We pot and glue small assemblies by hand with two-component epoxy, polyurethane and doming resin. Mixing errors and air bubbles cost us rework, so we want a benchtop glue dispensing robot that meters, mixes and lays the material itself.

1. Volume: 300 robots a year.
2. Cost: no more than 4,000 dollars each in parts and labour.
3. Working travel: 300 x 300 mm in plan and 100 mm in height. Speeds: 500 mm/s in plan, 300 mm/s vertically.
4. Payload: 10 kg of jig and work, and 5 kg of dispensing tools.
5. Our jigs clip over a flat plate 245 x 190 x 7 mm and must keep fitting. Work ranges from 1 mm sheets to housings 90 mm high, jig included. A change of setting between the two is acceptable.
6. The nozzle returns to a taught point within 0.1 mm.
7. Mixing ratio: 1:1 to 10:1 by volume, changed without new parts, and held within 1 %. Resins reach 10 Pa s, hardeners go down to 0.5 Pa s. Up to 1 cm3/s of each component, without pauses for refilling.
8. The components must not meet before the point of use. Whatever the mixed material touches must be cheap to throw away or quick to take off and clean.
9. No drip after a bead ends.
10. It stands on a bench 900 mm wide and 750 mm deep; supply tubes may run over the front edge. No single unit to be lifted exceeds 50 kg.
11. Supplies: a 230 V single-phase socket and shop air at 4 to 6 bar.
12. An emergency stop removes drive power, holds the vertical axis and stops the flow.
13. Indoor workshop. Resin drips and strings must not reach guides and drives from above.

**Design reasoning**

## What the loads come to

I plan ramps of 2 m/s² and allow 10 N of friction per horizontal axis. Masses are estimates.

- **Front to back:** 2 kg of table plus 10 kg of work: 12 × 2 + 10 = 34 N.
- **Sideways:** 3.7 kg of carriage, 2 kg of vertical slide and 5 kg of tools: 10.7 × 2 + 10 = 31 N.
- **Vertical:** 7 kg × (9.81 + 2) = 83 N, and 69 N at rest.
- **End stops:** 12 kg at 0.5 m/s carries 1.5 J.

## Choices that set the layout

| Question | Chosen | Alternative, and why it loses |
|---|---|---|
| What moves front to back? | The table, under a fixed gantry | A moving gantry with head and tools is about 21 kg: 52 N of the 63 N available, and every hose follows a second axis |
| Drive | Toothed belt, 60 mm a turn | A 10 mm lead screw needs 3,000 rpm for 500 mm/s, where a stepper has little torque; the belt needs 500 rpm. Servos would cure that, at a cost item 2 discourages |
| Metering | One gear pump per component | Pressure tanks let the ratio drift with viscosity; piston pumps stop to refill |
| Place of the pumps | A separate unit on the bench | A pump head with its motor weighs over 2 kg; two would use most of the 5 kg tool payload |
| Base plate, 12.7 mm | Aluminium, 7 kg | Steel would weigh 20 kg and take the 40 kg robot past 50 kg |

## Three axes from one set of drive parts

Each axis has a NEMA 23 stepper, a 20-tooth pulley, a 15 mm HTD 3M belt and the same idler and belt clamp. The pulley's effective radius is 60/2π = 9.55 mm. I estimate 0.6 N m at 500 rpm, or 63 N, against the 34 and 31 N needed.

The vertical axis has 0.8 N m at 300 rpm, or 84 N. Its 83 N leaves only 1 N for friction, so a tension spring carries 22 N at the top and 63 N at the bottom. At most 61 N plus friction remains. A belt runs backwards under load, so this motor has a power-off brake: 1.3 N m / 9.55 mm = 136 N, about twice the resting load.

The table bed and the gantry beam are lengths of the same extrusion, each with two rails 62 mm apart. If the whole 10.7 kg hung at the nozzle, 135 mm in front of the beam's rail seat, the moment would be 14 N m. That puts 229 N on each rail, shared by two blocks, which is small for 12 mm guides, rated at over 3 kN a block.

Polyurethane buffers stop both horizontal axes. Over 5 mm, 1.5 J means 300 N on average.

## Reaching both sheets and housings

With the valve low on its bracket, the mixer tip starts 39 mm above the table and can reach it. The bracket has four rows of holes 13 mm apart, and hangs 24 mm higher in the tool bar's upper slot. The tip then starts 102 mm up, 12 mm above the tallest work, and all 100 mm of travel is free.

## Metering thick resin and thin hardener

Gears of module 1 with 17 teeth, 8 mm wide, deliver 2π × 17 × 8 = 854 mm³ a turn. So 1 cm³/s needs 70 rpm, and a tenth of it 7 rpm. The two motor speeds set the ratio.

At 10 Pa s and 1 cm³/s, a metre of 4.8 mm hose takes about 8 bar and the valve about 2. The mixer's tapered tip takes 1.7 bar per cm³/s, or 3.4 bar for both flows. The pumps stop at 25 bar and a relief valve opens at 30; wetted bodies are rated at 35.

The inlet is the limit. The supply tube has 8 mm bore: its 270 mm on the bench, the fitting and the port take 0.5 bar at that flow, where a bore of 4 mm would take 4.3 in the tube alone. Suction gives less than 1, which leaves under 0.5 for the rest of the way, or half a metre. Resin this thick needs a pressurised supply tank.

At 25 bar the torque is 2.5 MPa × 0.854 cm³ / 2π = 0.34 N m. Shear in the 0.01 mm side gaps adds at most 0.38 N m at 70 rpm, and tips and journals about 0.2. The motor gives 1.4 N m.

Slip grows with the cube of the gap. The gears therefore run with 0.015 mm at the tips and 0.02 mm across both sides together, between hardened and ground plates.

## Keeping the components apart, and the drip in

One air piston, 20 mm across, moves two 4 mm rods, one per component. Pushed down, their 2 mm necks open the lower seals. Drawn back, the rod heads close the seals and suck in 11 to 28 mm³ a side. Closing force at 4 bar is 289 mm² × 0.4 = 116 N. A boss in the cap stops the piston before the heads can leave their seals.

A fin in the manifold divides the streams up to the disposable mixer, and its shoulders fill the mixer's bell to within 0.1 mm a side. The manifold comes off by four screws.

## Materials and processes at 300 a year

| Pieces | Material | Process and what it asks |
|---|---|---|
| Base plate | 6061-T6 | Laser cut, then drilled and tapped in a jig |
| Uprights, bulkheads, carriages, idler and valve brackets | 6061-T6 | Milled from plate, mostly in two set-ups; edge holes drilled in jigs |
| Y bed, beam | 6063-T6 | One extrusion die serves 242 m a year; rail seats milled. The tool bar, also 6063-T6, needs a second die for 53 m |
| Shell, deck, covers | Steel DC01 | Laser, brake (flat pieces excepted) and powder coat; 0.25 mm left for coat and bend scatter at uprights, head, pump tray and the pump box's front and rear, where a cover without it would jam on wall and back |
| Fluid body, manifold, rods | Stainless 303 | Milled or turned |
| Pump plates, gears | Stainless 420 | Milled or hobbed, hardened, ground |
| Piston | Brass C360 | Turned |
| Rod bushes, seat washers | PTFE, acetal | Turned |
| Panel overlay | PET | Laser cut |

Moulded covers would need a tool for each shape, which 300 sets a year repay slowly; sheet steel needs none. Guides, motors, belts, bearings, seals, fittings, mixer, screen and all electrics but the motion board are bought.

## Squareness without matched drilling

Dowels place beam, uprights and bulkheads. The front bulkhead sits on two base-plate dowels 240 mm apart, one in a hole and one in a slot. The slot takes up ±1 mm of jig scatter along their line and still sets the gantry square.

## Cables, air and hoses

Cables climb in a 12 mm gap between the right upright and its cover; those for the head go on through a drag chain behind the beam. Four braided hoses arch freely from pumps to valve, a feed and a return for each component. Two unlike keyed plugs link the pump unit. The stop button cuts the contactor, brake and solenoid together.

## Build and service order

Fit bulkheads and electrics to the base, then the finished Y axis, the shell and the gantry. Covers, vertical axis and head cover follow. The deck slides in between the uprights once the leads are plugged in; then come table, valve and pump unit. A pump head is held together by its own three screws, so it changes as one after the pump cover is off and its coupling screw, four M5 bolts, hoses, supply tube and sensor lead are undone.

## Check against the brief

- **1, volume:** suited to the processes; capacity to be confirmed.
- **2, cost:** not costed; parts and labour must be priced before release. Belts, open-loop steppers, shared drive parts, one extrusion for bed and beam, and sheet covers serve it.
- **3, travel and speed:** travel met (404 mm of bed less 22 mm of buffers and 80 mm of carriage leaves 302 mm; the vertical stops stand nearly 3 mm beyond the 100 mm), though only 39 mm of height is usable in the lowest valve setting. Reaching 300 mm/s there takes ramps of 2.3 m/s²: 7 × (9.81 + 2.3) − 22 = 63 N plus friction, of 84 N. Speeds met on estimated torque; to be tested.
- **4, payload:** met on the forces above; to be tested.
- **5, jigs and work:** heights met, fit of the clips open. In the highest setting the tip is only 16 mm below the tool bar, so it can't reach deep into a housing. Where the cover strip runs under the table's front and rear edges, jig clips have only 4 mm of room. The jigs must be measured: deeper clips need longer saddle legs, which cost height under the tip.
- **6, repeat of 0.1 mm:** to be tested. A microstep is 0.0094 mm, but the tip hangs 274 mm below the middle of two blocks 42 mm apart, which magnifies play about 6.5 times. The blocks may thus have 0.015 mm at most; their preload isn't in the parts list yet and must be specified. There are no encoders, so lost steps show only at homing; if trials lose any, encoders must be added.
- **7, ratio and flow:** range met by calculation; 1 % to be tested. The flow is missed with 10 Pa s resin on suction alone, which gives about half of it through 1.5 m of tube. A pressurised tank with its own relief valve must be added; its size, place and pressure are to be worked out. Shop air may give only 4 bar, which is enough for 3 m of the 8 mm bore: they take 3.0 bar, fitting and port 0.2. The weak case is 10:1 with thin hardener, where slip is the largest share. Whether the mixer's ten elements blend it well, and beads stay free of bubbles, must be tried.
- **8, separation:** met, since mixer and manifold both come off. A fin no wider than the mixer's bore would leave gaps of 0.85 mm beside it in the bell; its shoulders leave 0.1 mm. What still seeps through mixes against the manifold's face, which then needs cleaning.
- **9, drip:** to be tested.
- **10, bench and mass:** met at 774 mm wide, tool bar at its end stop, and about 610 mm deep with the link cables. The robot is estimated at 40 kg and the pump unit at 10 kg. Guard and resin tank aren't counted: whether they fit in the remaining 126 mm of width and 140 mm of depth, and the guard in the robot's remaining 10 kg, must be worked out.
- **11, supplies:** power met, as drives (11 A) and board (2 A) stay under the 14.6 A that the 230 V supply gives at 24 V. Air at 4 bar moves the valve with 116 N; its seals' friction is to be measured.
- **12, stop:** met by the circuit while there is air and the contactor opens; to be tested. A welded contact would keep the drives live, so the risk assessment must say whether a second, monitored contactor is needed. If air fails, stopping the flow is missed: the valve stays where it is, but the stop also halts the pumps; what the pressure left in the hoses pushes out still follows, and the resin tank to be added could keep pushing. A spring must be added that shuts the valve without air; its force and room are to be worked out.
- **13, dirt:** met from above, as the 86 mm cover strip overlaps the deck's 66 mm slot by 10 mm a side and sheet covers roof beam and head; two slots in the beam's front stay open.

Other trade-offs: 31 sizes of screw are too many, and leads with the same plug can be swapped. A swap could move the wrong axis, free the brake or keep the drives powered after a stop, so contactor, brake, valve and stop leads have plugs of a type that no other lead uses, each coded to fit only its own socket on the motion board. The bought drivers are all alike, so motor and driver signal leads are marked at both ends, and each motor is tried alone at low speed before use. No guard is included, though table and head can crush a hand: one with an interlock that cuts drive power must be added. The risk assessment must decide on its form, and each opening may cost a homing run. The model below can't be released until guard, valve spring, resin tank and the guide blocks' preload are in it.

design.py (build123d, millimetres) builds the pieces and their assembly, and ends with product, the parts list, where each made piece names the folder of its shop programs. Its other words: bodies: what moves as one, the first standing still; joins: how the copies of a body hold; joints: a tree, each at 0 in the pose drawn; couples: gears, screws, belts and cables; springs: their two ends; cables: drawn only; order: each copy with the way it comes from, and how far; show: about six seconds of the product at work; carries: the load of its use; yearly: how many are made in a year; spec: the ratings, loads, sizes and flows of such a product; drives: what moves each axis; tools: tool points with their payload. Part 1 of 5:

FILE: design.py
"""Benchtop two-component glue dispensing robot: 300 x 300 x 100 mm gantry, suck-back valve and a unit with two metering gear pumps."""

from functools import cache
from math import acos, atan2, cos, degrees, hypot, pi, radians, sin, sqrt, tan

from build123d import *


X, Y, Z = Vector(1, 0, 0), Vector(0, 1, 0), Vector(0, 0, 1)

# Sheet steel and metric fasteners
THIN, THICK, BEND, SEAM = 1.21, 1.52, 1.5, 0.2
COAT = 0.25  # room inside a bent cover, for its powder coat and the scatter of its bends
PITCH = {3: 0.5, 4: 0.7, 5: 0.8, 6: 1, 8: 1.25}
CLEARANCE = {3: 3.4, 4: 4.5, 5: 5.5, 6: 6.6}
COUNTERBORE = {3: 6, 4: 7.5, 5: 9.5, 6: 11}
CLINCH_HOLE = {3: 4.2, 4: 5.4}
PORT, PORT_PITCH, PORT_CORE = 9.73, 0.907, 8.8  # G1/8 pipe thread
LEAD_IN, TIGHT, SLIP = 0.4, -0.02, 0.02  # chamfer of a seat; a reamed hole against its pin

# Base
HALF, BOTTOM, DECK, FRONT, REAR, LIP = 202, 15, 127, -413, 110, 42
CREST = FRONT + DECK - LIP  # the panel slopes at 45 degrees
SLOPE = (DECK - LIP) * sqrt(2)
DECK_FRONT, DECK_HALF = CREST + 12, HALF - 0.6  # coated, it still slides out between the uprights
BASE_PLATE_T, DECK_T = 12.7, 3.04
UNDERSIDE = BOTTOM + THICK
FLOOR = UNDERSIDE + BASE_PLATE_T
TOP_FLANGE, BOTTOM_FLANGE = 36, 22
FOOT_D = 40
FEET = [(side * x, y) for side in (-1, 1) for x, y in ((158, -382), (204, 40))]
SHELL_SCREWS_X, SHELL_SCREWS_Y = 189, (-350, -190, -30)
REAR_SCREWS = [(x, 97) for x in (-150, 150)]
DECK_SIDE_SCREWS = ((191, -306), (175, -298), (191, -10))
DECK_REAR_SCREWS = [(x, 90) for x in (-172, 172)]
BULKHEAD_T, BULKHEAD_TOP, BULKHEADS_Y = 12, 110, (14, 66)
BULKHEAD_BOLTS_Z, BULKHEAD_DOWEL_Z, BULKHEAD_SCREWS_X = (44, 98), 71, (-174, -72, 72, 174)
BULKHEAD_WINDOW = ((78, 172), (46, 95), 10)
FRAME_DOWEL, FRAME_DOWEL_IN, BULKHEAD_DOWELS_X = 5, 11, (-120, 120)  # diameter and pressed length
FRAME_DOWEL_HOLE = (FRAME_DOWEL_IN + 2, 0.3)  # reamed depth, and what the drill goes deeper
DOWEL_SLOT_RUN, DOWEL_SLOT_DEPTH = 2, 11  # in a bulkhead's foot; the run is between the centres of its ends

# Control panel: x across, y up the slope from its crest
PANEL = Plane((0, CREST, DECK), x_dir=X, z_dir=Z - Y)
OVERLAY_T, OVERLAY_MARGIN = 0.25, 2.5
STOP_AT, START_AT, BUTTON_HOLE = (-144, -43), (-144, -83), 22.3  # IEC 60947-5-1 mounting hole
SCREEN_AT, SCREEN = (97, -61.5), (96, 71)
LAMPS = [(-59, k * 13.5 - 2) for k in (-1, 0, 1)]  # from the screen's middle
SCREEN_POSTS, SCREEN_POST_H = [(x, y) for x in (-68, 58) for y in (-38, 38)], 6
USB_Z, USB_HOLE = 28.5, (22, 10.5)

# Rear panel (x, z)
INLET_AT, INLET_HOLE, INLET_SCREWS = (-125, 70), (30, 46), 20  # IEC 60320 C14
FAN_AT, FAN, FAN_SCREWS = (105, 70), 60, 25
VENT_W, VENT_L, VENT_PITCH, AIR_INLET_X, AIR_INLET_SLOTS = 4, 54, 7, -170, 4
SOCKETS_AT, SOCKET_D = ((160, 57), (160, 84)), 16
KEY_HOLE = 6  # lets a hexagon key through to a belt's screws

# Electrics on the base plate (x, y)
SUPPLY_AT, SUPPLY, SUPPLY_SCREWS = (-125, -128), (115, 215, 30), [(x, y) for x in (-25, 25) for y in (-75, 75)]
CONTACTOR_AT, CONTACTOR_SCREWS = (-110, -275), [(-17.5, -25), (17.5, 25)]
TERMINALS_AT, TERMINAL_SCREWS = (120, -165), [(-36, 0), (36, 0)]
DRIVERS_AT = [(x, -82) for x in (70, 105, 140)]
DRIVER, DRIVER_SCREWS, DRIVER_EAR = (96, 60, 25), 44, 4
DRIVER_PLUGS = {"signal": -24, "power": 4, "motor": 24}
BOARD_AT, BOARD, BOARD_T, BOARD_LIFT = (125, -250), (130, 100), 1.6, 8
BOARD_HOLES = [(x, y) for x in (-60, 60) for y in (-45, 45)]
BOARD_PLUGS = {"Y driver": (-44, 43), "X driver": (-27, 43), "Z driver": (-10, 43), "pump signal": (12, 43), "fan": (32, 43), "valve": (45, 43),
               "Y home": (58, 26), "X home": (58, 10), "Z home": (58, -6), "brake": (58, -22), "screen": (36, -43), "USB": (14, -43), "start": (-6, -43), "stop": (-26, -43),
               "supply": (-57, 20), "contactor": (-58, -20)}
EARTH_AT, BONDS_AT = (-170, 42), [(-170, y) for y in (30, 54, -6)]  # the mains earth; the bonds of rear panel, deck and shell
REAR_STUD_AT, DECK_STUD_AT, SHELL_STUD_AT, STUD = (-84, 38), (-150, 54), (-182, -60), (4, 12)

# Gantry
UPRIGHT_W, UPRIGHT_D, TOP = 28, 80, 450
CABLE_GAP = 12  # between an upright and its cover
UPRIGHT_T = UPRIGHT_W - THIN - CABLE_GAP
UPRIGHT_SCREWS_Z, UPRIGHT_SIDE_SCREW = (36, 157, 305), (50, 44)
UPRIGHT_SLOTS = (((16, 47), (108, 126)), ((16, 47), (331, 345)))  # cable ways
TOP_SCREWS_Y = (12, 68)
BEAM_Z, BEAM_BOTTOM, BEAM_REAR = 388, 336 - THIN, 106
STRIP_H, UPPER_LIP, LOWER_LIP = 70, 439, 341
STRIP_SCREW_X, STRIP_SCREW_RISE = 197, 26
STRIP_BLOCK, STRIP_BLOCK_SCREW_RISE = (10, 6, 66), 12
PAN_SCREWS, PAN_REAR_SCREWS = [(x, 64) for x in (-100, 100)], [(x, 438) for x in (-125, 0, 125)]
CHAIN_X, CHAIN_Y, CHAIN_D, CHAIN_END, CHAIN_SCREWS = 15, 88, 14, (14, 22, 16), [(-3.5, -8), (3.5, 8)]

# Linear axes, each in its own frame: s along the travel, u across it, w out from the motor's face
TRAVEL, Z_TRAVEL, OVERTRAVEL, Z_OVERTRAVEL = 300, 100, 1, 3
X_POSE, Y_POSE = -29, 120
X_AXIS = Plane((0, 46, BEAM_Z), x_dir=X, z_dir=-Y)
Y_AXIS = Plane((0, -104, 84.5), x_dir=-Y, z_dir=Z)
Z_AXIS = Plane((X_POSE, -20, 0), x_dir=Z, z_dir=-Y)
BED_HALF, BED_FLOOR, BED_TROUGH, BED_LEG, BED_LEG_T, RAIL_SEAT, SHOULDER = 42, 6, 20, 30, 12, 16, 1.5
BED_BOLTS, BED_DOWELS = [(u, w) for u in (-36, 36) for w in (-8, -22)], [(u, 3) for u in (-36, 36)]
RAIL_U, RAIL_LENGTH, Z_RAIL_LENGTH = 31, 400, 190
GUIDES = {12: dict(rail_h=8, pitch=25, h=13, gap=3, w=27, l=45.4, holes=(20, 20), thread=3.5),  # MGN12H
          15: dict(rail_h=10, pitch=40, h=16, gap=4, w=32, l=42.1, holes=(20, 25), thread=4)}  # MGN15C
MOTOR_S, IDLER_S, TAKE_UP = 173, -187, 3
MOTOR_W, MOTOR_L, PUMP_MOTOR_L, MOTOR_FLANGE, MOTOR_PILOT, MOTOR_SHAFT, MOTOR_SHAFT_L = 56.4, 56, 76, 5, 38.1, 8, 21  # NEMA 23
SHAFT_FLAT = MOTOR_SHAFT / 2 - 0.5
BRAKE_D, BRAKE_L, BRAKE_PLUG = 56, 14.5, 9
MOTOR_HOLES = [(a, b) for a in (-23.57, 23.57) for b in (-23.57, 23.57)]
TEETH, BELT_PITCH, BELT_W, BELT_BACK, BELT_MID = 20, 3, 15, 1.2, 18.5  # HTD 3M
PULLEY_R, FLANGE_D, PULLEY_W, PULLEY_WAY = 9.17, 23, 18, 25
IDLER_BRACKET, LOCK_U, JACK_U = ((-12, 10), 22, 10), 16, 9
IDLER_COLLAR, IDLER_SPIGOT, BEARING, IDLER_RIB = 11, 8, (6, 13, 5), 1
CLAMP_L, CLAMP_S, CLAMP_U, CLAMP_BOTTOM, CLAMP_BEVEL, CLAMP_SCREWS = 30, -7, (-3, 14.5), 8, 7.5, [(-7, 2.5), (7, 2.5)]
CARRIAGE_HALF, CARRIAGE_UNDER, CARRIAGE_TOP = 45, 29, 38
BUFFER_D, BUFFER_H, BUFFER_W = 8, 4, 33
END_BUFFER_D, END_BUFFER_H, END_BUFFER_STROKE = 10, 11, 5  # takes the 1.5 J of a loaded X or Y at full speed
NOTCH_S, NOTCH_U = HALF - END_BUFFER_H - OVERTRAVEL - TRAVEL / 2, (8, 18)  # where a carriage meets it
SENSOR_W, SENSOR_SCREWS, SENSOR_H = 15, 8.5, 15
FLAG_SCREWS_S, FLAG_S = (-38.5, -26), (-42, -22.5)
X_CARRIAGE_TOP, X_CARRIAGE_EDGE, X_LUG, X_LUG_END = 37, 44.5, 50, 14
X_POSTS, X_POST = [(s, u) for s in (-23, 23) for u in (-40, 40)], (12, 8)
ARM_S, ARM_SCREWS_S, TIES_AT, TIE_PITCH = (-12, 42), (-6, 6), (27, 45), (23, 24)
Y_CARRIAGE_EDGE, END_PLATE_T, END_PLATE_HALF, END_PLATE_SCREWS_U = 56, 10, 64, (-22, 22)

# Table, saddle and the cover strip between them
TABLE, TABLE_TOP, TABLE_SCREWS = (245, 190, 7), 153, [(x, y) for x in (-57, 57) for y in (-23, 23)]
SADDLE_S, SADDLE_L, SADDLE_NECK, SADDLE_WING, SADDLE_LEG = -13, 60, 30, (128.5, 133), (49, 65)
SADDLE_SCREWS, SADDLE_DOWELS = [(x, y) for x in (-9, 9) for y in (-20, 20)], [(-8, -9), (-8, 9)]
COVER_HALF, COVER_Y, COVER_TOP, COVER_SKIRT = 43, (-288, REAR), 142, 134.5
COVER_BLOCK, COVER_SCREWS_X, COVER_SCREW_Z, COVER_BLOCK_SCREWS_X = (76, 8, 12), (-31, 31), 133, (-15, 15)

# Z axis: s is the height above the bench
Z_PLATE_S, Z_SEAT, Z_BELT_U, Z_RAIL_U, Z_RAIL_S = (317, 520), 13, 12, -21, 415
Z_MOTOR_S, Z_IDLER_S, Z_BLOCKS_S, Z_CLAMP_S = 491, 332, 466, 461.5
Z_FOOT_T, Z_FOOT_W, Z_FOOT_SCREWS_U, Z_BUFFER_W, Z_BUFFERS_U = 6, (-12, 27), (-29, -13), 22, (-33, -21)
Z_SLIDE_S, Z_SLIDE_HALF, Z_FLAG_U, Z_SENSOR_S, Z_FLAG_SCREWS_S = (271, 508), 39, 34, 447, (430, 444)
Z_TROUGH, Z_FOOT_END, Z_SLIDE_NECK_U, Z_SLIDE_STEPS_S = (18, 20.5), 27, 22, (486, 466, 400, 390)
SPRING_U, SPRING_W, SPRING_S, SPRING_D, SPRING_WIRE = 27, 50, (319, 500), 22, 2
POST_D, POST_SPIGOT, POST_SPIGOT_L, POST_GROOVE = 7.938, 6, 7, 2.5  # 5/16 inch bar
STOP_PIN_D, Z_KEY_HOLES_S = 6, 418
STOP_PIN_S = Z_PLATE_S[0] - Z_FOOT_T - BUFFER_H - Z_OVERTRAVEL - STOP_PIN_D / 2

# Head cover, x from the head's middle
HEAD_HALF, HEAD_FRONT, HEAD_BACK, HEAD_REAR, HEAD_CHAMFER = 44, -84, -2, 53, 10
HEAD_BOTTOM, HEAD_OVERHANG, HEAD_SHOULDER, HEAD_TOP, HEAD_CREST, HEAD_ROUND = 316, 453, 499, 523, -45, 22
HEAD_CHIN = 321  # over the tool bar, which stays 3 below it when the upper buffer has given 2
HEAD_SCREWS, HEAD_FRONT_SCREWS = ((-27, 322), (-27, 488)), ((-66.5, 365), (-66.5, 433))
CAP_HALF, CAP_Y, CAP_H, CAP_GROMMET = 29, (-36, 22), 25, (18.5, 11)

# Tool bar and valve bracket
BAR_Z, BAR, BAR_END, BAR_SLOTS_Z, BAR_SCREWS_X = 292, (178, 28, 42), (16, 36, 50), (-12, 12), (-28, 28)
BAR_BACK = Z_AXIS.origin.Y - CARRIAGE_TOP
BAR_END_SCREWS = [(6, z) for z in BAR_SLOTS_Z]
BRACKET_W, BRACKET_T, BRACKET_Z, BRACKET_SCREWS_X = 34, 6, (270, 403), (-10, 10)
BRACKET_ROWS, BRACKET_ROW_PITCH = 4, 13

# Valve: z from the underside of its manifold
VALVE_D, FLUID_W, AIR_W = 26, 32, 38
VALVE_AT = Vector(X_POSE - 7, BAR_BACK - BAR[1] - BRACKET_T - VALVE_D / 2, 326)
FLUID_Z, SEPARATOR_Z, AIR_Z, CAP_Z, VALVE_TOP, KNOB_TOP = 7, 39, 44, 77, 85, 105
PORT_Z, MOUNT_SCREWS = 22, [(x, 32) for x in (-12.5, 12.5)]
ROD_X, ROD_D, STROKE, CYLINDER_D, CYLINDER_FLOOR = 5.5, 4, 5, 20, 55
PISTON_Z, PISTON_H, ROD_THREAD = CYLINDER_FLOOR + STROKE, 10.5, 6
TURN_IN, BACK_OFF = 0.5, 0.8  # how far the knob moves the shut rods
CHAMBER_D, SEAL_D, SEAL_H, SEAL_PLAY, SEAT_T, BUSH_H = 5.9, 7, 2.4, 0.1, 1, 6.2  # for lip seal 4 x 7 x 2.4
AIR_SEAT = (6.4, 1.9)  # for O-ring 4 x 1.5
PORT_GROOVE = (8.6, 1.6, 0.75)  # mean diameter, width and depth, for O-ring 8 x 1
OUTLET_X, OUTLET_D, FIN = 2.9, 3.1, (1.2, 9.4, 7)  # the fin's thickness, width and length
MANIFOLD_SCREWS, TIE_SCREWS, CAP_SCREWS = ([(x, y) for x in (-half, half) for y in (-9, 9)] for half in (12, 5, 15))
VALVE_DOWELS, VALVE_DOWEL = [(0, -9), (0, 9)], (3, 14)
AIR_PORTS = ((-5.5, 56.5), (4, 72.5))
NOSE_D, NOSE_L, SPIGOT_D, SPIGOT_L, MIXER_D, MIXER_L = 16, 9, 11, 3, 12, 134  # M16 x 1 mixer thread
HOSE_D, HOSE_BORE = 7.5, 4.8  # braided PTFE hose, 3/16 inch
ELBOW_REACH, ELBOW_RISE, BRANCH_REACH, BRANCH_Z = 48, 50, 41, (-14, 6)

# Air set on the right upright
SOLENOID_Y, SOLENOID_Z, COIL_H, SOLENOID_SCREWS_Z = (14, 41), (366, 409), 39, (378, 398)
REGULATOR_AT, REGULATOR, REGULATOR_SCREWS = Vector(HALF + UPRIGHT_W + 18, -5, 259), 30, [(-6, -8), (8, 8)]
REGULATOR_BRACKET_SCREWS, REGULATOR_BRACKET_Z = ((27, 262), (27, 312)), (300, 322, 361)
AIR_LANES_Y, AIR_SLOT = (30, 34.4), (32.2, 342, 15)

# Pump unit, x from its middle
UNIT_X, BOX_HALF, BOX_Y, BOX_TOP, BOX_LIP = 405, 106, (-209.25, 40.25), 100, 10
TRAY_FRONT, TRAY_Z, TRAY_T, TRAY_ROUND = -313, 5, 9.53, 2
TRAY_TOP, TRAY_HALF = TRAY_Z + TRAY_T, BOX_HALF - THICK - COAT
BOX_SCREWS_Y, TRAY_FEET = (-180, 15), [(x, y) for x in (-85, 85) for y in (-290, 0)]
DRIP_HALF, DRIP_FRONT, DRIP_SCREWS = 85, -288, [(x, -274) for x in (-55, 55)]
WALL_T, WALL_FRONT, WALL_SCREWS_X = 10, BOX_Y[0] + COAT + THICK, (-90, 0, 90)
BACK_SCREWS, GLANDS_AT = [(x, 27) for x in (-70, 70)], ((-75, 67), (-47, 67))
BACK_VENTS_AT, BACK_VENTS, BACK_VENT_PITCH, BACK_VENT_L = (35, 58), 11, 9, 40
PUMP_DRIVERS_AT = [(x, 12) for x in (-51, 51)]
PUMPS_X, PUMP_Z, PUMP_HALF, PUMP_Y = (-51, 51), 54, 30, (-38, 24)  # a head's y runs up from its drive shaft
REAR_PLATE_T, GEAR_PLATE_T, PORT_PLATE_T, PUMP_PORT_X = 14, 8, 24, 14
GEAR_MODULE, GEAR_TEETH, GEAR_BACKLASH, JOURNAL, PUMP_BUSH = 1, 17, 0.06, 7.98, (8, 10, 8)  # 0.85 cm3 a turn
GEAR_PLAY, TIP_PLAY = 0.02, 0.015  # both sides together, and at the tips
RELIEF_LAND, RELIEF_END, RELIEF_W = pi * GEAR_MODULE * cos(radians(20)) ** 2, 8, 3  # grooves at the mesh
DRAIN_W, DRAIN_ANGLE, DRAIN_SPAN, SIDE_GROOVE_H = 1.6, 40, (4.5, 10.5), 0.8  # grooves from the bushes to the inlet
CARTRIDGE_Y, CARTRIDGE_DEPTH, CROSS_D = -1, 19.5, 4.2  # the relief valve across a pump
PUMP_SCREWS = [(0, 18.5), (-11, -32.5), (11, -32.5)]
WEEP_W, WEEP_H, WEEP_RUN, SENSOR_LEAD_X = 4.8, 5, ((0, -11.5), (35, -18)), -38  # in the wall, behind a head
GEAR_CENTRES, GEAR_FILLET = GEAR_MODULE * GEAR_TEETH, 0.5
PUMP_BOLTS, PUMP_DOWELS = [(x, y) for x in (-22, 22) for y in (-32, 8)], [(-22, -20), (22, -20)]
PLATE_GROOVE = (41.5, 2, 1.15)  # for O-ring 40 x 1.5
PUMP_PILOT, LIP_SEAL, LANTERN_L, COUPLING, COUPLING_SCREWS = 24, (16, 5), 38, (20, 25), (5.5, 19.5)


# ---------------------------------------------------------------- features

def at(point, way=Z, x_dir=None):
    """A place at point whose z axis points along way."""
    return Plane(Vector(point), x_dir=x_dir, z_dir=way).location


def level(points, z):
    return [(a, b, z) for a, b in points]


def across(half):
    return (-half, half)


def block(x, y, z, mode=Mode.ADD):
    """A box between three pairs of limits."""
    with Locations((min(x), min(y), min(z))):
        Box(abs(x[1] - x[0]), abs(y[1] - y[0]), abs(z[1] - z[0]), align=Align.MIN, mode=mode)


def outline(corners):
    """A flat face through corners (a, b) or (a, b, radius)."""
    with BuildSketch(mode=Mode.PRIVATE) as sketch:
        Polygon(*[c[:2] for c in corners], align=None)
        for c in corners:
            if len(c) > 2 and c[2]:
                fillet(sketch.vertices().sort_by_distance((*c[:2], 0))[0], c[2])
    return sketch.sketch


def rectangle(a, b, radius=0):
    return [(a[0], b[0], radius), (a[1], b[0], radius), (a[1], b[1], radius), (a[0], b[1], radius)]


def about(centre, size):
    return (centre - size / 2, centre + size / 2)


def mirrored(half):
    """The whole of an outline that is symmetric about a = 0."""
    return half + [(-c[0], *c[1:]) for c in reversed(half)]


SECTION = {"x": Plane.YZ, "y": Plane.XZ, "z": Plane.XY}  # corners are (y, z), (x, z) and (x, y)


def sweep_along(axis, face, span, mode=Mode.ADD):
    way = {"x": X, "y": Y, "z": Z}[axis]
    extrude(Location(way * min(span)) * (SECTION[axis].location * face), abs(span[1] - span[0]), dir=way, mode=mode)


def prism(axis, corners, span, mode=Mode.ADD):
    sweep_along(axis, outline(corners), span, mode)


def turned(profile, places=(Location(),), mode=Mode.ADD):
    """The profile (radius, z) revolved, at each of the places."""
    with BuildPart(mode=Mode.PRIVATE) as body:
        revolve(Plane.XZ.location * outline(profile), Axis.Z)
    with Locations(*places):
        add(body.part, mode=mode)


def rod(point, way, d, length, mode=Mode.ADD):
    with Locations(at(point, way)):
        Cylinder(d / 2, length, align=(Align.CENTER, Align.CENTER, Align.MIN), mode=mode)


def hexagon(point, way, flats, length, mode=Mode.ADD):
    with BuildSketch(mode=Mode.PRIVATE) as sketch:
        RegularPolygon(flats / 2, 6, major_radius=False)
    extrude(at(point, way) * sketch.sketch, length, dir=way, mode=mode)


def holes(points, way, profile):
    """Holes that enter at the points and run along way; profile is (diameter, depth) from the mouth on."""
    section = [(0, 0), *((d / 2, depth) for d, depth in profile)] + [(0, profile[-1][1])] * bool(profile[-1][0])
    turned(section, [at(p, way) for p in points], Mode.SUBTRACT)


def drilled(points, way, d, depth, point=False):
    holes(points, way, [(d, 0), (d, depth)] + [(0, depth + 0.3 * d)] * point)


def bored(points, way, d, depth):
    """A seat with a lead-in chamfer."""
    holes(points, way, [(d + 2 * LEAD_IN, 0), (d, LEAD_IN), (d, depth)])


def reamed(points, way, d, depth, run_out=1):
    """A blind dowel hole, drilled deeper than it is reamed."""
    core = round(d - 0.2, 1)
    holes(points, way, [(d + 2 * LEAD_IN, 0), (d, LEAD_IN), (d, depth), (core, depth), (core, depth + run_out), (0, depth + run_out + 0.3 * core)])


def clearance(points, way, size, depth):
    drilled(points, way, CLEARANCE[size], depth)


def counterbored(points, way, size, depth, sunk):
    holes(points, way, [(COUNTERBORE[size], 0), (COUNTERBORE[size], sunk), (CLEARANCE[size], sunk), (CLEARANCE[size], depth)])


def countersunk(points, way, size, depth):
    mouth = 2.24 * size + 0.2  # for ISO 10642, whose head then lies 0.1 deep
    holes(points, way, [(mouth, 0), (CLEARANCE[size], (mouth - CLEARANCE[size]) / 2), (CLEARANCE[size], depth)])


def tapped(points, way, size, depth):
    """Blind threads, drilled three pitches deeper."""
    core, floor = size - PITCH[size], depth + 3 * PITCH[size]
    holes(points, way, [(size, 0), (size, depth), (core, depth), (core, floor), (0, floor + 0.3 * core)])


def tapped_through(points, way, size, depth):
    drilled(points, way, size, depth)


def grooved(points, way, mean, width, depth):
    """Face grooves for O-rings."""
    turned(rectangle(about(mean / 2, width), (0, depth)), [at(p, way) for p in points], Mode.SUBTRACT)


def ported(points, way, depth, run_out=1.5):
    """G1/8 ports with a flat floor."""
    holes(points, way, [(PORT, 0), (PORT, depth), (PORT_CORE, depth), (PORT_CORE, depth + run_out)])


def folded(axis, corners, span, t, radii=None):
    """Bent sheet: its outer face runs anticlockwise through the corners, the metal lies inside."""
    points = [Vector(c) for c in corners]
    ways = [(b - a).normalized() for a, b in zip(points, points[1:])]
    inward = [Z.cross(way) for way in ways]
    with BuildSketch(mode=Mode.PRIVATE) as sketch:
        with BuildLine():
            for depth in (0, t):
                start = points[0] + inward[0] * depth
                for k, corner in enumerate(points[1:-1]):
                    outer = (radii[k] if radii else BEND) + t
                    back = outer * tan(radians(ways[k].get_angle(ways[k + 1])) / 2)
                    a, b = corner - ways[k] * back + inward[k] * depth, corner + ways[k + 1] * back + inward[k + 1] * depth
                    Line(start, a)
                    TangentArc(a, b, tangent=ways[k])
                    start = b
                Line(start, points[-1] + inward[-1] * depth)
            Line(points[0], points[0] + inward[0] * t)
            Line(points[-1], points[-1] + inward[-1] * t)
        make_face()
    sweep_along(axis, sketch.sketch, span)


def rail_holes(size, length):
    count = int((length - 10) // GUIDES[size]["pitch"]) + 1
    return [(k - (count - 1) / 2) * GUIDES[size]["pitch"] for k in range(count)]


def block_pair(size):
    return across(GUIDES[size]["l"] / 2 + 0.1)


def block_holes(size, rails, s=0):
    along, over = GUIDES[size]["holes"]
    return [(s + b + ds, u + du) for u in rails for b in block_pair(size) for ds in across(along / 2) for du in across(over / 2)]


def shifted(points, origin):
    return [(origin[0] + a, origin[1] + b) for a, b in points]


# ---------------------------------------------------------------- base

END_PLATES_Y = [Y_AXIS.origin.Y + s for s in across(HALF + END_PLATE_T / 2)]
DRIVER_FEET = [(x + 15, y + dy) for x, y in DRIVERS_AT for dy in across(DRIVER_SCREWS)]
SHELL_SCREWS = [(x, y) for x in across(SHELL_SCREWS_X) for y in SHELL_SCREWS_Y]
DECK_SCREWS = [(side * x, y) for side in (-1, 1) for x, y in DECK_SIDE_SCREWS] + DECK_REAR_SCREWS + [(0, END_PLATES_Y[0])]
BASE_DOWELS = [(x, BULKHEADS_Y[0]) for x in BULKHEAD_DOWELS_X] + [(0, y) for y in END_PLATES_Y]  # they set Y square to the gantry
JACKS = [(u, -IDLER_BRACKET[2] / 2) for u in across(JACK_U)]
COVER_BLOCKS_Y = (COVER_Y[0] + THIN + COVER_BLOCK[1] / 2, COVER_Y[1] - THIN - COVER_BLOCK[1] / 2)


@cache
def make_base_plate():
    # Carries the frame and the electrics; the uprights stand on its ears, and the Y motor comes out through its window
    edge, ear, front, rear = HALF - 4, HALF + UPRIGHT_T, FRONT + 5, REAR - 4
    motor, window = Y_AXIS.origin.Y - MOTOR_S, MOTOR_W / 2 + 1
    with BuildPart() as plate:
        prism("z", mirrored([(18, front + 30, 6), (18, front, 3), (edge, front, 3), (edge, 3, 3), (ear, 3, 3), (ear, UPRIGHT_D - 3, 3), (edge, UPRIGHT_D - 3, 3), (edge, rear, 3), (50, rear, 3), (45, rear + 2, 3)]), (0, BASE_PLATE_T))
        prism("z", rectangle(across(window), (motor - window, motor + window + 6), 3), (0, BASE_PLATE_T), Mode.SUBTRACT)
        clearance(level([(x, y) for x in BULKHEAD_SCREWS_X for y in BULKHEADS_Y] + [(x, y) for x in END_PLATE_SCREWS_U for y in END_PLATES_Y], 0), Z, 5, BASE_PLATE_T)
        clearance(level(shifted(SUPPLY_SCREWS, SUPPLY_AT), 0), Z, 4, BASE_PLATE_T)
        bored(level(BASE_DOWELS, BASE_PLATE_T), -Z, FRAME_DOWEL + TIGHT, BASE_PLATE_T)
        tapped_through(level(FEET, 0), Z, 8, BASE_PLATE_T)
        tapped_through(level(SHELL_SCREWS + REAR_SCREWS + shifted(CONTACTOR_SCREWS, CONTACTOR_AT) + [EARTH_AT, *BONDS_AT], 0), Z, 4, BASE_PLATE_T)
        tapped_through(level(DRIVER_FEET + shifted(BOARD_HOLES, BOARD_AT) + shifted(TERMINAL_SCREWS, TERMINALS_AT), 0), Z, 3, BASE_PLATE_T)
    return plate.part


@cache
def make_bulkhead():
    # Ties the uprights together and cradles the Y bed; the front one is dowelled to the base plate, and the rear one follows the uprights
    cradle, seat, passage = BED_HALF + 6, Y_AXIS.origin.Z - BED_LEG, END_PLATE_HALF + 2
    with BuildPart() as wall:
        prism("y", mirrored([(cradle, seat, 8), (passage, seat + 24, 10), (passage, BULKHEAD_TOP), (HALF, BULKHEAD_TOP), (HALF, FLOOR)]), across(BULKHEAD_T / 2))
        for side in (-1, 1):
            prism("y", rectangle([side * x for x in BULKHEAD_WINDOW[0]], *BULKHEAD_WINDOW[1:]), across(BULKHEAD_T / 2), Mode.SUBTRACT)
            tapped([(side * HALF, 0, z) for z in BULKHEAD_BOLTS_Z], X * -side, 6, 13)
            reamed([(side * HALF, 0, BULKHEAD_DOWEL_Z)], X * -side, FRAME_DOWEL + TIGHT, *FRAME_DOWEL_HOLE)
        tapped([(x, 0, FLOOR) for x in BULKHEAD_SCREWS_X], Z, 5, 10)
        # The left dowel places it; the right one stands in a slot, and only sets it square
        reamed([(BULKHEAD_DOWELS_X[0], 0, FLOOR)], Z, FRAME_DOWEL + SLIP, *FRAME_DOWEL_HOLE)
        with BuildSketch(Plane.XY.offset(FLOOR)):
            with Locations((BULKHEAD_DOWELS_X[1], 0)):
                SlotCenterToCenter(DOWEL_SLOT_RUN, FRAME_DOWEL + SLIP)
        extrude(amount=DOWEL_SLOT_DEPTH, mode=Mode.SUBTRACT)
        chamfer(wall.edges(Select.LAST).group_by(Axis.Z)[0], LEAD_IN)
    return wall.part


def side_panel(side):
    inner, under = HALF - THICK, DECK - DECK_T
    lean = THICK * tan(pi / 8)
    crest, knee, flat = CREST + lean, LIP - lean, under - BEND - THICK
    with BuildPart() as panel:
        folded("y", [(HALF - BOTTOM_FLANGE, BOTTOM), (HALF, BOTTOM), (HALF, under), (HALF - TOP_FLANGE, under)], (crest + 1, -SEAM), THICK)
        folded("y", [(HALF - BOTTOM_FLANGE, BOTTOM), (HALF, BOTTOM), (HALF, LIP - 2)], (FRONT + THICK, crest + 1), THICK)
        prism("x", [(FRONT + THICK, LIP - 3), (crest + 1, LIP - 3), (crest + 1, flat), (crest - 6, DECK - THICK - 6), (FRONT + THICK, knee, BEND)], (inner, HALF))
        clearance([(SHELL_SCREWS_X, y, BOTTOM) for y in SHELL_SCREWS_Y], Z, 4, THICK)
        drilled(level(DECK_SIDE_SCREWS, under), -Z, CLINCH_HOLE[3], THICK)
        if side < 0:
            mirror(about=Plane.YZ, mode=Mode.REPLACE)
            drilled([(*SHELL_STUD_AT, under)], -Z, STUD[0], THICK)
    return panel.part


@cache
def make_left_side_panel():
    return side_panel(-1)


@cache
def make_right_side_panel():
    return side_panel(1)


def on_panel(points, rise=0):
    return [PANEL.from_local_coords((a, b, rise)) for a, b in points]


def panel_openings():
    """Buttons, lamps and screen, as they are cut through the front panel and its overlay."""
    with BuildSketch(mode=Mode.PRIVATE) as sketch:
        with Locations(STOP_AT, START_AT):
            Circle(BUTTON_HOLE / 2)
        with Locations(*shifted(LAMPS, SCREEN_AT)):
            Circle(1.6)
        with Locations(SCREEN_AT):
            RectangleRounded(SCREEN[0] + 0.6, SCREEN[1] + 0.6, 1)
    return sketch.sketch


@cache
def make_front_panel():
    with BuildPart() as panel:
        folded("x", [(DECK_FRONT - SEAM, DECK), (CREST, DECK), (FRONT, LIP), (FRONT, BOTTOM)], across(HALF), THICK)
        extrude(PANEL.location * panel_openings(), THICK, dir=-PANEL.z_dir, mode=Mode.SUBTRACT)
        drilled(on_panel(shifted(SCREEN_POSTS, SCREEN_AT)), -PANEL.z_dir, CLINCH_HOLE[3], THICK)
        block(across(USB_HOLE[0] / 2), (FRONT, FRONT + THICK), about(USB_Z, USB_HOLE[1]), Mode.SUBTRACT)
    return panel.part


@cache
def make_overlay():
    """Self-adhesive polyester film on the sloping panel."""
    edge, top, bottom = HALF - OVERLAY_MARGIN, -OVERLAY_MARGIN, OVERLAY_MARGIN - SLOPE
    with BuildPart() as film:
        prism("z", mirrored([(edge, bottom, 7), (edge, top, 2)]), (0, OVERLAY_T))
        extrude(panel_openings(), OVERLAY_T, dir=Z, mode=Mode.SUBTRACT)
    return film.part


@cache
def make_rear_panel():
    # Wraps round the back of the base, behind the uprights
    under, corner = DECK - DECK_T, BEND + THICK
    with BuildPart() as panel:
        folded("z", [(HALF, UPRIGHT_D + SEAM), (HALF, REAR), (-HALF, REAR), (-HALF, UPRIGHT_D + SEAM)], (BOTTOM + corner + 1, under - corner - 1), THICK)
        for span in ((-HALF + corner + 1, -END_PLATE_HALF - 2), (END_PLATE_HALF + 2, HALF - corner - 1)):
            folded("x", [(REAR - BOTTOM_FLANGE, BOTTOM), (REAR, BOTTOM), (REAR, under), (UPRIGHT_D + 1, under)], span, THICK)
        block(across(END_PLATE_HALF), (REAR - THICK, REAR), (BOTTOM, under))
        clearance(level(REAR_SCREWS, BOTTOM), Z, 4, THICK)
        drilled(level(DECK_REAR_SCREWS, under), -Z, CLINCH_HOLE[3], THICK)
        block(about(INLET_AT[0], INLET_HOLE[0]), (REAR - THICK, REAR), about(INLET_AT[1], INLET_HOLE[1]), Mode.SUBTRACT)
        drilled([(INLET_AT[0] + dx, REAR, INLET_AT[1]) for dx in across(INLET_SCREWS)], -Y, CLINCH_HOLE[3], THICK)
        drilled([(x, REAR, z) for x, z in SOCKETS_AT], -Y, SOCKET_D + 0.2, THICK)
        clearance([(FAN_AT[0] + dx, REAR, FAN_AT[1] + dz) for dx in across(FAN_SCREWS) for dz in across(FAN_SCREWS)], -Y, 4, THICK)
        drilled([(REAR_STUD_AT[0], REAR, REAR_STUD_AT[1])], -Y, STUD[0], THICK)
        drilled([(u, REAR, Y_AXIS.origin.Z + w) for u, w in JACKS], -Y, KEY_HOLE, THICK)
        with BuildSketch(Plane.XZ.offset(-REAR)):
            for k in range(-3, 4):  # fan grille
                with Locations((FAN_AT[0] + VENT_PITCH * k, FAN_AT[1])):
                    SlotOverall(VENT_L - 2 * k * k, VENT_W, rotation=90)
            with Locations((AIR_INLET_X, FAN_AT[1])), GridLocations(VENT_PITCH, 0, AIR_INLET_SLOTS, 1):
                SlotOverall(VENT_L, VENT_W, rotation=90)
        extrude(amount=THICK, mode=Mode.SUBTRACT)
    return panel.part


@cache
def make_deck():
    """Lies on the side panels' flanges and on the Y end plates."""
    with BuildPart() as deck:
        prism("z", rectangle(across(DECK_HALF), (DECK_FRONT, REAR)), (0, DECK_T))
        prism("z", rectangle(across(SADDLE_NECK + 3), (COVER_BLOCKS_Y[0] + 4, COVER_BLOCKS_Y[1] - 8), 2), (0, DECK_T), Mode.SUBTRACT)
        clearance(level(DECK_SCREWS, 0), Z, 3, DECK_T)
        drilled([(*DECK_STUD_AT, 0)], Z, STUD[0], DECK_T)
        tapped_through([(x, y, 0) for x in COVER_BLOCK_SCREWS_X for y in COVER_BLOCKS_Y], Z, 3, DECK_T)
    return deck.part


@cache
def make_cover_strip():
    """Keeps resin off the Y drive; the saddle's wings pass under its skirts."""
    corner = BEND + THIN
    with BuildPart() as cover:
        folded("y", [(COVER_HALF, COVER_SKIRT), (COVER_HALF, COVER_TOP), (-COVER_HALF, COVER_TOP), (-COVER_HALF, COVER_SKIRT)], (COVER_Y[0] + corner + 0.5, COVER_Y[1] - corner - 0.5), THIN)
        folded("x", [(COVER_Y[1], DECK + SEAM), (COVER_Y[1], COVER_TOP), (COVER_Y[0], COVER_TOP), (COVER_Y[0], DECK + SEAM)], across(COVER_HALF - corner - 0.5), THIN)
        clearance([(x, COVER_Y[0], COVER_SCREW_Z) for x in COVER_SCREWS_X], Y, 3, COVER_Y[1] - COVER_Y[0])
    return cover.part


@cache
def make_cover_block():
    length, width, height = COVER_BLOCK
    with BuildPart() as bar:
        block(across(length / 2), across(width / 2), (0, height))
        counterbored([(x, 0, height) for x in COVER_BLOCK_SCREWS_X], -Z, 3, height, 3)
        tapped_through([(x, -width / 2, COVER_SCREW_Z - DECK) for x in COVER_SCREWS_X], Y, 3, width)
    return bar.part


# ---------------------------------------------------------------- parts that the three axes share

BED_SECTION = mirrored([(BED_TROUGH, BED_FLOOR, 1), (BED_TROUGH, RAIL_SEAT + SHOULDER, 0.5), (BED_HALF, RAIL_SEAT + SHOULDER, 0.5), (BED_HALF, -BED_LEG, 0.5),
                        (BED_HALF - BED_LEG_T, -BED_LEG, 0.5), (BED_HALF - BED_LEG_T, 0, 1)])
IDLER_SLOTS = [(0, IDLER_COLLAR + 0.2), (-LOCK_U, CLEARANCE[4]), (LOCK_U, CLEARANCE[4])]


def drive_openings(motor, idler, thickness):
    """The motor's pilot seat with the pulley's way through it, and the slots in which the idler is drawn outward."""
    seat = MOTOR_PILOT + 0.1
    holes([(*motor, 0)], Z, [(seat + 2 * LEAD_IN, 0), (seat, LEAD_IN), (seat, 2), (PULLEY_WAY, 2), (PULLEY_WAY, thickness)])
    with BuildSketch(mode=Mode.PRIVATE) as ways:
        for u, width in IDLER_SLOTS:
            with Locations((idler[0], idler[1] + u)):
                SlotCenterToCenter(2 * TAKE_UP, width)
    extrude(ways.sketch, BED_FLOOR, dir=Z, mode=Mode.SUBTRACT)


def rail_seats(size):
    """Where the shoulders stand on either side."""
    return (-RAIL_U - size / 2 - 0.3, RAIL_U + size / 2)


def bed(size):
    # A length of the axis extrusion, with seats for two rails; the rail at +u lies against its shoulder
    with BuildPart() as section:
        prism("x", BED_SECTION, across(HALF))
        block(across(HALF), rail_seats(size), (RAIL_SEAT, RAIL_SEAT + SHOULDER), Mode.SUBTRACT)
        drive_openings((MOTOR_S, 0), (IDLER_S, 0), BED_FLOOR)
        tapped([(s, u, RAIL_SEAT) for s in rail_holes(size, RAIL_LENGTH) for u in across(RAIL_U)], -Z, 3, 8)
        tapped_through(level(shifted(MOTOR_HOLES, (MOTOR_S, 0)), 0), Z, 4, RAIL_SEAT)
        for side in (-1, 1):
            tapped([(side * HALF, u, w) for u, w in BED_BOLTS], X * -side, 6, 14)
            reamed([(side * HALF, u, w) for u, w in BED_DOWELS], X * -side, FRAME_DOWEL + TIGHT, *FRAME_DOWEL_HOLE)
        if size == 12:
            tapped([(x, -BED_HALF, X_AXIS.origin.Y - y) for x, y in PAN_SCREWS], Y, 4, 7)
    return section.part


@cache
def make_y_bed():
    return bed(15)


@cache
def make_beam():
    return bed(12)


@cache
def make_idler_bracket():
    # Slides behind the bed's floor, drawn by two jack screws
    span, half, thickness = IDLER_BRACKET
    with BuildPart() as bracket:
        prism("z", rectangle(span, across(half), 2), (-thickness, 0))
        bored([(0, 0, 0)], -Z, IDLER_SPIGOT, thickness)
        tapped_through([(0, u, 0) for u in across(LOCK_U)], -Z, 4, thickness)
        tapped([(span[0], u, -thickness / 2) for u in across(JACK_U)], X, 3, 12)
    return bracket.part


BEARINGS_W = about(BELT_MID, 2 * BEARING[2] + IDLER_RIB)
POST_TOP, POST_THREAD = BEARINGS_W[1] - 0.2, 7
IDLER_POST = [(0, -9.5), (IDLER_SPIGOT / 2 - 0.3, -9.5), (IDLER_SPIGOT / 2 + 0.02, -9), (IDLER_SPIGOT / 2 + 0.02, 0), (IDLER_COLLAR / 2, 0), (IDLER_COLLAR / 2, 9), (4, 9),
              (4, BEARINGS_W[0]), (BEARING[0] / 2, BEARINGS_W[0]), (BEARING[0] / 2, POST_TOP - 0.3), (BEARING[0] / 2 - 0.3, POST_TOP), (0, POST_TOP)]


@cache
def make_idler_post():
    # Pressed into its bracket; carries two 686 bearings
    with BuildPart() as post:
        turned(IDLER_POST)
        tapped([(0, 0, POST_TOP)], -Z, 3, POST_THREAD)
    return post.part


IDLER_SEAT, IDLER_BORE = BEARING[1] - 0.01, 11.4  # N7
IDLER_MOUTH = [(IDLER_SEAT / 2 + LEAD_IN, PULLEY_W / 2), (IDLER_SEAT / 2, PULLEY_W / 2 - LEAD_IN), (IDLER_SEAT / 2, IDLER_RIB / 2), (IDLER_BORE / 2, IDLER_RIB / 2)]


@cache
def make_idler_wheel():
    # Flanged plain wheel; the rib between its two bearings holds it both ways
    half = [(PULLEY_R, PULLEY_W / 2 - 1), (FLANGE_D / 2, PULLEY_W / 2 - 1), (FLANGE_D / 2, PULLEY_W / 2), *IDLER_MOUTH]
    with BuildPart() as wheel:
        turned(half + [(r, -z) for r, z in reversed(half)])
    return wheel.part


CLAMP_SLOT, CLAMP_TOOTH_D, CLAMP_TOOTH_U = (PULLEY_R - 0.03, PULLEY_R + BELT_BACK + 0.03), 1.9, PULLEY_R - 0.25
CLAMP_FLOOR, CLAMP_TEETH = BELT_MID - BELT_W / 2 - 0.2, [(k + 0.5) * BELT_PITCH - CLAMP_L / 2 for k in range(CLAMP_L // BELT_PITCH)]
CLAMP_OUTLINE = mirrored([(CLAMP_L / 2 - CLAMP_BEVEL, CLAMP_U[0]), (CLAMP_L / 2, CLAMP_TOOTH_U - 1.5), (CLAMP_L / 2, CLAMP_U[1])])


@cache
def make_belt_clamp():
    # Five teeth of each belt end lie in its toothed slot, which the carriage closes; its bevels keep it off the pulleys through a buffer's stroke
    with BuildPart() as clamp:
        prism("z", CLAMP_OUTLINE, (CLAMP_BOTTOM, CARRIAGE_UNDER))
        drilled([(s, CLAMP_TOOTH_U, CARRIAGE_UNDER) for s in CLAMP_TEETH], -Z, CLAMP_TOOTH_D, CARRIAGE_UNDER - CLAMP_FLOOR, point=True)
        block(across(CLAMP_L / 2), CLAMP_SLOT, (CLAMP_FLOOR, CARRIAGE_UNDER), Mode.SUBTRACT)
        tapped(level(CLAMP_SCREWS, CARRIAGE_UNDER), -Z, 3, 9)
    return clamp.part


def buffer_notches(top):
    """In both ends of a carriage, so that a long buffer fits between it and the frame."""
    floor, mouth = NOTCH_U
    for side in (-1, 1):
        prism("z", [(side * s, u, radius) for s, u, radius in ((CARRIAGE_HALF, -mouth, 0), (NOTCH_S, -floor, 8), (NOTCH_S, floor, 8), (CARRIAGE_HALF, mouth, 0))], (CARRIAGE_UNDER, top), Mode.SUBTRACT)


FLAG_W = BUFFER_W + 0.5


def flag(span, reach, screws, taper=0):
    with BuildPart() as vane:
        prism("z", [(span[0] + taper, reach, 1), *rectangle(span, (reach, X_CARRIAGE_TOP), 1)[1:]], (0, THIN))
        clearance([(s, FLAG_W, 0) for s in screws], Z, 3, THIN)
    return vane.part


@cache
def make_home_flag():
    # Breaks the beam of the X or Y home sensor, and stays off the floor of its slot at the buffer
    return flag(FLAG_S, SENSOR_W - 5, FLAG_SCREWS_S, 4)


@cache
def make_z_flag():
    return flag((Z_FLAG_SCREWS_S[0] - 4, Z_SENSOR_S + 1), Z_SEAT + 8, Z_FLAG_SCREWS_S)


# ---------------------------------------------------------------- Y axis

@cache
def make_y_end_plate():
    # Carries the Y bed, the deck, a buffer, and at the rear the jack screws and the home sensor; x is u, y is w
    foot, top = FLOOR - Y_AXIS.origin.Z, DECK - DECK_T - Y_AXIS.origin.Z
    with BuildPart() as plate:
        prism("z", mirrored([(END_PLATE_HALF, foot), (END_PLATE_HALF, top, 4)]), (0, END_PLATE_T))
        with BuildSketch():  # the base plate's dowel sets it sideways only
            with Locations((0, foot)):
                SlotCenterToCenter(18, FRAME_DOWEL + SLIP, rotation=90)
        extrude(amount=END_PLATE_T, mode=Mode.SUBTRACT)
        bored(level(BED_DOWELS, 0), Z, FRAME_DOWEL + SLIP, END_PLATE_T)
        counterbored(level(BED_BOLTS, END_PLATE_T), -Z, 6, END_PLATE_T, 6.2)
        counterbored(level(JACKS, END_PLATE_T), -Z, 3, END_PLATE_T, 3.5)
        tapped_through([(0, BUFFER_W, 0), *[(-Y_CARRIAGE_EDGE - THIN / 2, SENSOR_W + dw, 0) for dw in across(SENSOR_SCREWS)]], Z, 3, END_PLATE_T)
        tapped([(u, foot, END_PLATE_T / 2) for u in END_PLATE_SCREWS_U], Y, 5, 10)
        tapped_through([(0, top, END_PLATE_T / 2)], -Y, 3, top - BUFFER_W - 0.5)  # for the deck's front screw
        # Room for the tips of the rear cover block's screws
        drilled([(u, top, COVER_BLOCKS_Y[1] - END_PLATES_Y[1] + END_PLATE_T / 2) for u in COVER_BLOCK_SCREWS_X], -Y, CLEARANCE[3], 3, point=True)
    return plate.part


def under_saddle(points):
    return [(SADDLE_S - y, x) for x, y in points]


@cache
def make_y_carriage():
    # The blocks lie in rebates on either side of the belt clamp
    rebate, top = RAIL_U - GUIDES[15]["w"] / 2 - 0.1, RAIL_SEAT + GUIDES[15]["h"]
    with BuildPart() as plate:
        prism("z", rectangle(across(CARRIAGE_HALF), across(Y_CARRIAGE_EDGE), 2), (top, CARRIAGE_TOP))
        block(across(CARRIAGE_HALF), across(rebate), (CARRIAGE_UNDER, top))
        buffer_notches(CARRIAGE_TOP)
        counterbored(level(block_holes(15, across(RAIL_U)) + shifted(CLAMP_SCREWS, (CLAMP_S, 0)), CARRIAGE_TOP), -Z, 3, 9, 3.2)
        tapped_through(level(under_saddle(SADDLE_SCREWS), CARRIAGE_TOP), -Z, 4, 9)
        bored(level(under_saddle(SADDLE_DOWELS), CARRIAGE_TOP), -Z, 4 + TIGHT, 9)
        tapped([(s, Y_CARRIAGE_EDGE, (top + CARRIAGE_TOP) / 2) for s in FLAG_SCREWS_S], -Y, 3, 6)
    return plate.part

SADDLE_FOOT = Y_AXIS.origin.Z + CARRIAGE_TOP


@cache
def make_saddle():
    """Rises through the deck, spreads under the cover strip and carries the table on two legs."""
    top, neck = TABLE_TOP - TABLE[2], SADDLE_WING[1] - SADDLE_FOOT
    with BuildPart() as saddle:
        prism("y", mirrored([(SADDLE_NECK, SADDLE_FOOT), (SADDLE_NECK, SADDLE_WING[0]), (SADDLE_LEG[1], SADDLE_WING[0]), (SADDLE_LEG[1], top), (SADDLE_LEG[0], top), (SADDLE_LEG[0], SADDLE_WING[1])]), across(SADDLE_L / 2))
        clearance(level(SADDLE_SCREWS, SADDLE_WING[1]), -Z, 4, neck)
        bored(level(SADDLE_DOWELS, SADDLE_FOOT), Z, 4 + SLIP, neck)
        tapped(level(TABLE_SCREWS, top), -Z, 5, 11)
    return saddle.part


@cache
def make_table():
    with BuildPart() as table:
        prism("z", rectangle(across(TABLE[0] / 2), across(TABLE[1] / 2), 2), (-TABLE[2], 0))
        countersunk(level(TABLE_SCREWS, 0), -Z, 5, TABLE[2])
    return table.part


# ---------------------------------------------------------------- gantry

def on_x_end(points, x):
    """Points (u, w) of the X axis, on a face square to it."""
    return [(x, X_AXIS.origin.Y - w, BEAM_Z + u) for u, w in points]


X_SENSOR_U = X_LUG + THIN / 2
FRAME_BOLTS = [(y, z) for y in BULKHEADS_Y for z in BULKHEAD_BOLTS_Z]
STRIP_BLOCK_SCREWS = [(THIN + STRIP_BLOCK[1] / 2, BEAM_Z + dz) for dz in across(STRIP_BLOCK_SCREW_RISE)]


@cache
def make_upright():
    """The same plate stands left and right; all holes in its faces go through."""
    face, front, rear = lambda points: [(0, y, z) for y, z in points], THIN + COAT, UPRIGHT_D - THIN - COAT
    with BuildPart() as plate:
        block((0, UPRIGHT_T), (front, rear), (FLOOR, TOP - THIN))
        for y, z in UPRIGHT_SLOTS:
            prism("x", rectangle(y, z, 3.5), (0, UPRIGHT_T), Mode.SUBTRACT)
        clearance(face(FRAME_BOLTS) + on_x_end(BED_BOLTS, 0), X, 6, UPRIGHT_T)
        clearance(face(STRIP_BLOCK_SCREWS) + on_x_end(JACKS, 0), X, 3, UPRIGHT_T)
        drilled(face([(y, BULKHEAD_DOWEL_Z) for y in BULKHEADS_Y]) + on_x_end(BED_DOWELS, 0), X, FRAME_DOWEL + SLIP, UPRIGHT_T)
        tapped_through(face([UPRIGHT_SIDE_SCREW]) + on_x_end([(0, BUFFER_W), *[(X_SENSOR_U, SENSOR_W + dw) for dw in across(SENSOR_SCREWS)]], 0), X, 3, UPRIGHT_T)
        tapped([(UPRIGHT_T / 2, front, z) for z in UPRIGHT_SCREWS_Z], Y, 3, 6)
        tapped([(UPRIGHT_T / 2, rear, z) for z in UPRIGHT_SCREWS_Z], -Y, 3, 6)
        tapped([(UPRIGHT_T / 2, y, TOP - THIN) for y in TOP_SCREWS_Y], -Z, 3, 6)
    return plate.part


SOLENOID_SCREWS = [(sum(SOLENOID_Y) / 2, z) for z in SOLENOID_SCREWS_Z]
COIL_LEAD = (18, 428)


def upright_cover(side):
    """A channel over the upright and the cables that climb it; the right one carries the air set."""
    wall = lambda points: [(UPRIGHT_W, y, z) for y, z in points]
    with BuildPart() as cover:
        folded("z", [(0, 0), (UPRIGHT_W, 0), (UPRIGHT_W, UPRIGHT_D), (0, UPRIGHT_D)], (BOTTOM, TOP - THIN), THIN)
        clearance([(UPRIGHT_T / 2, 0, z) for z in UPRIGHT_SCREWS_Z], Y, 3, UPRIGHT_D)
        clearance(wall([UPRIGHT_SIDE_SCREW]), -X, 3, THIN)
        if side > 0:
            drilled(wall(SOLENOID_SCREWS + list(REGULATOR_BRACKET_SCREWS)), -X, CLINCH_HOLE[3], THIN)
            drilled(wall([COIL_LEAD]), -X, 7, THIN)
            drilled(wall([AIR_SLOT[:2]]), -X, AIR_SLOT[2] + 2, THIN)
        else:
            mirror(about=Plane.YZ, mode=Mode.REPLACE)
    return cover.part


@cache
def make_left_upright_cover():
    return upright_cover(-1)


@cache
def make_right_upright_cover():
    return upright_cover(1)


TOP_SCREWS = [(x, y) for x in across(HALF + UPRIGHT_T / 2) for y in TOP_SCREWS_Y]


@cache
def make_beam_top():
    """Closes beam and uprights from above; its front lip bounds the upper slot."""
    relief = BEND + THIN + 1
    with BuildPart() as cover:
        folded("x", [(BEAM_REAR, TOP - 19), (BEAM_REAR, TOP), (0, TOP), (0, UPPER_LIP)], across(HALF - SEAM), THIN)
        for side in (-1, 1):
            inner, outer = side * (HALF - SEAM), side * (HALF + UPRIGHT_W)
            prism("z", [(inner, relief), (inner + side * 1.5, relief), (inner + side * 1.5, 0), (outer, 0, BEND + THIN), (outer, UPRIGHT_D, BEND + THIN), (inner, UPRIGHT_D)], (TOP - THIN, TOP))
        clearance(level(TOP_SCREWS, TOP), -Z, 3, THIN)
        clearance([(x, BEAM_REAR, z) for x, z in PAN_REAR_SCREWS], -Y, 3, THIN)
    return cover.part


@cache
def make_beam_pan():
    """Floor and back of the beam, round the X motor and the drag chain; its front lip bounds the lower slot."""
    rear, top, half, side, corner = BEAM_REAR - THIN, TOP - 4, HALF - SEAM, HALF + 1, BEND + THIN
    with BuildPart() as pan:
        folded("x", [(0, LOWER_LIP), (0, BEAM_BOTTOM), (rear - corner - 1, BEAM_BOTTOM)], across(half), THIN)
        folded("x", [(rear - 20, BEAM_BOTTOM), (rear, BEAM_BOTTOM), (rear, top)], across(half - corner - 1), THIN)
        folded("z", [(side, UPRIGHT_D + SEAM), (side, rear), (-side, rear), (-side, UPRIGHT_D + SEAM)], (BEAM_BOTTOM + corner + 1, top), THIN)
        clearance(level(PAN_SCREWS, BEAM_BOTTOM), Z, 4, THIN)
        clearance(level(shifted(CHAIN_SCREWS, (CHAIN_X, CHAIN_Y)), BEAM_BOTTOM), Z, 3, THIN)
        drilled([(x, rear, z) for x, z in PAN_REAR_SCREWS], -Y, CLINCH_HOLE[3], THIN)
    return pan.part


STRIP_SCREWS = [(x, dz) for x in across(STRIP_SCREW_X) for dz in across(STRIP_SCREW_RISE)]


@cache
def make_beam_strip():
    with BuildPart() as strip:
        prism("z", rectangle(across(HALF - SEAM), across(STRIP_H / 2)), (0, THIN))
        clearance(level(STRIP_SCREWS, 0), Z, 3, THIN)
    return strip.part


@cache
def make_strip_block():
    width, depth, height = STRIP_BLOCK
    with BuildPart() as bar:
        block(across(width / 2), across(depth / 2), across(height / 2))
        tapped_through([(-width / 2, 0, z) for z in across(STRIP_BLOCK_SCREW_RISE)], X, 3, width)
        tapped_through([(0, -depth / 2, z) for z in across(STRIP_SCREW_RISE)], Y, 3, depth)
    return bar.part


X_POST_TOP = X_AXIS.origin.Y - Z_AXIS.origin.Y


@cache
def make_x_carriage():
    # Four posts reach through the beam's slots to the Z plate
    half, edge, thickness = CARRIAGE_HALF, X_CARRIAGE_EDGE, X_CARRIAGE_TOP - CARRIAGE_UNDER
    with BuildPart() as carriage:
        prism("z", [(-half, -edge, 2), (half, -edge, 2), (half, edge, 2), (X_LUG_END + 2, edge, 8), (X_LUG_END - 3.5, X_LUG, 2), (-half, X_LUG, 2)], (CARRIAGE_UNDER, X_CARRIAGE_TOP))
        buffer_notches(X_CARRIAGE_TOP)
        for s, u in X_POSTS:
            prism("z", rectangle(about(s, X_POST[0]), about(u, X_POST[1]), 1.5), (X_CARRIAGE_TOP, X_POST_TOP))
        clearance(level(block_holes(12, across(RAIL_U)) + shifted(CLAMP_SCREWS, (CLAMP_S, 0)), X_CARRIAGE_TOP), -Z, 3, thickness)
        tapped(level(X_POSTS, X_POST_TOP), -Z, 4, 12)
        tapped([(s, X_LUG, FLAG_W) for s in FLAG_SCREWS_S + ARM_SCREWS_S], -Y, 3, 6)
    return carriage.part


ARM_Y = X_AXIS.origin.Y - FLAG_W


@cache
def make_cable_arm():
    # Takes the head's cables over the beam to the moving end of the drag chain
    with BuildPart() as arm:
        prism("z", rectangle(ARM_S, (ARM_Y - 4, CHAIN_Y + CHAIN_END[1] / 2 + 0.5), 3), (0, THICK))
        clearance([(s, ARM_Y, 0) for s in ARM_SCREWS_S] + [(CHAIN_X + x, CHAIN_Y - y, 0) for x, y in CHAIN_SCREWS], Z, 3, THICK)
        with BuildSketch():
            with Locations(TIES_AT), GridLocations(*TIE_PITCH, 2, 2):  # for cable ties
                SlotOverall(6, 2.5, rotation=90)
        extrude(amount=THICK, mode=Mode.SUBTRACT)
    return arm.part


# ---------------------------------------------------------------- Z axis and head

Z_PLATE_HALF = HEAD_HALF - THIN - COAT
Z_POSTS = [(BEAM_Z + u, -s) for s, u in X_POSTS]
Z_SENSOR_U = Z_FLAG_U + THIN / 2
Z_FOOT_SCREW_W = Z_SEAT / 2
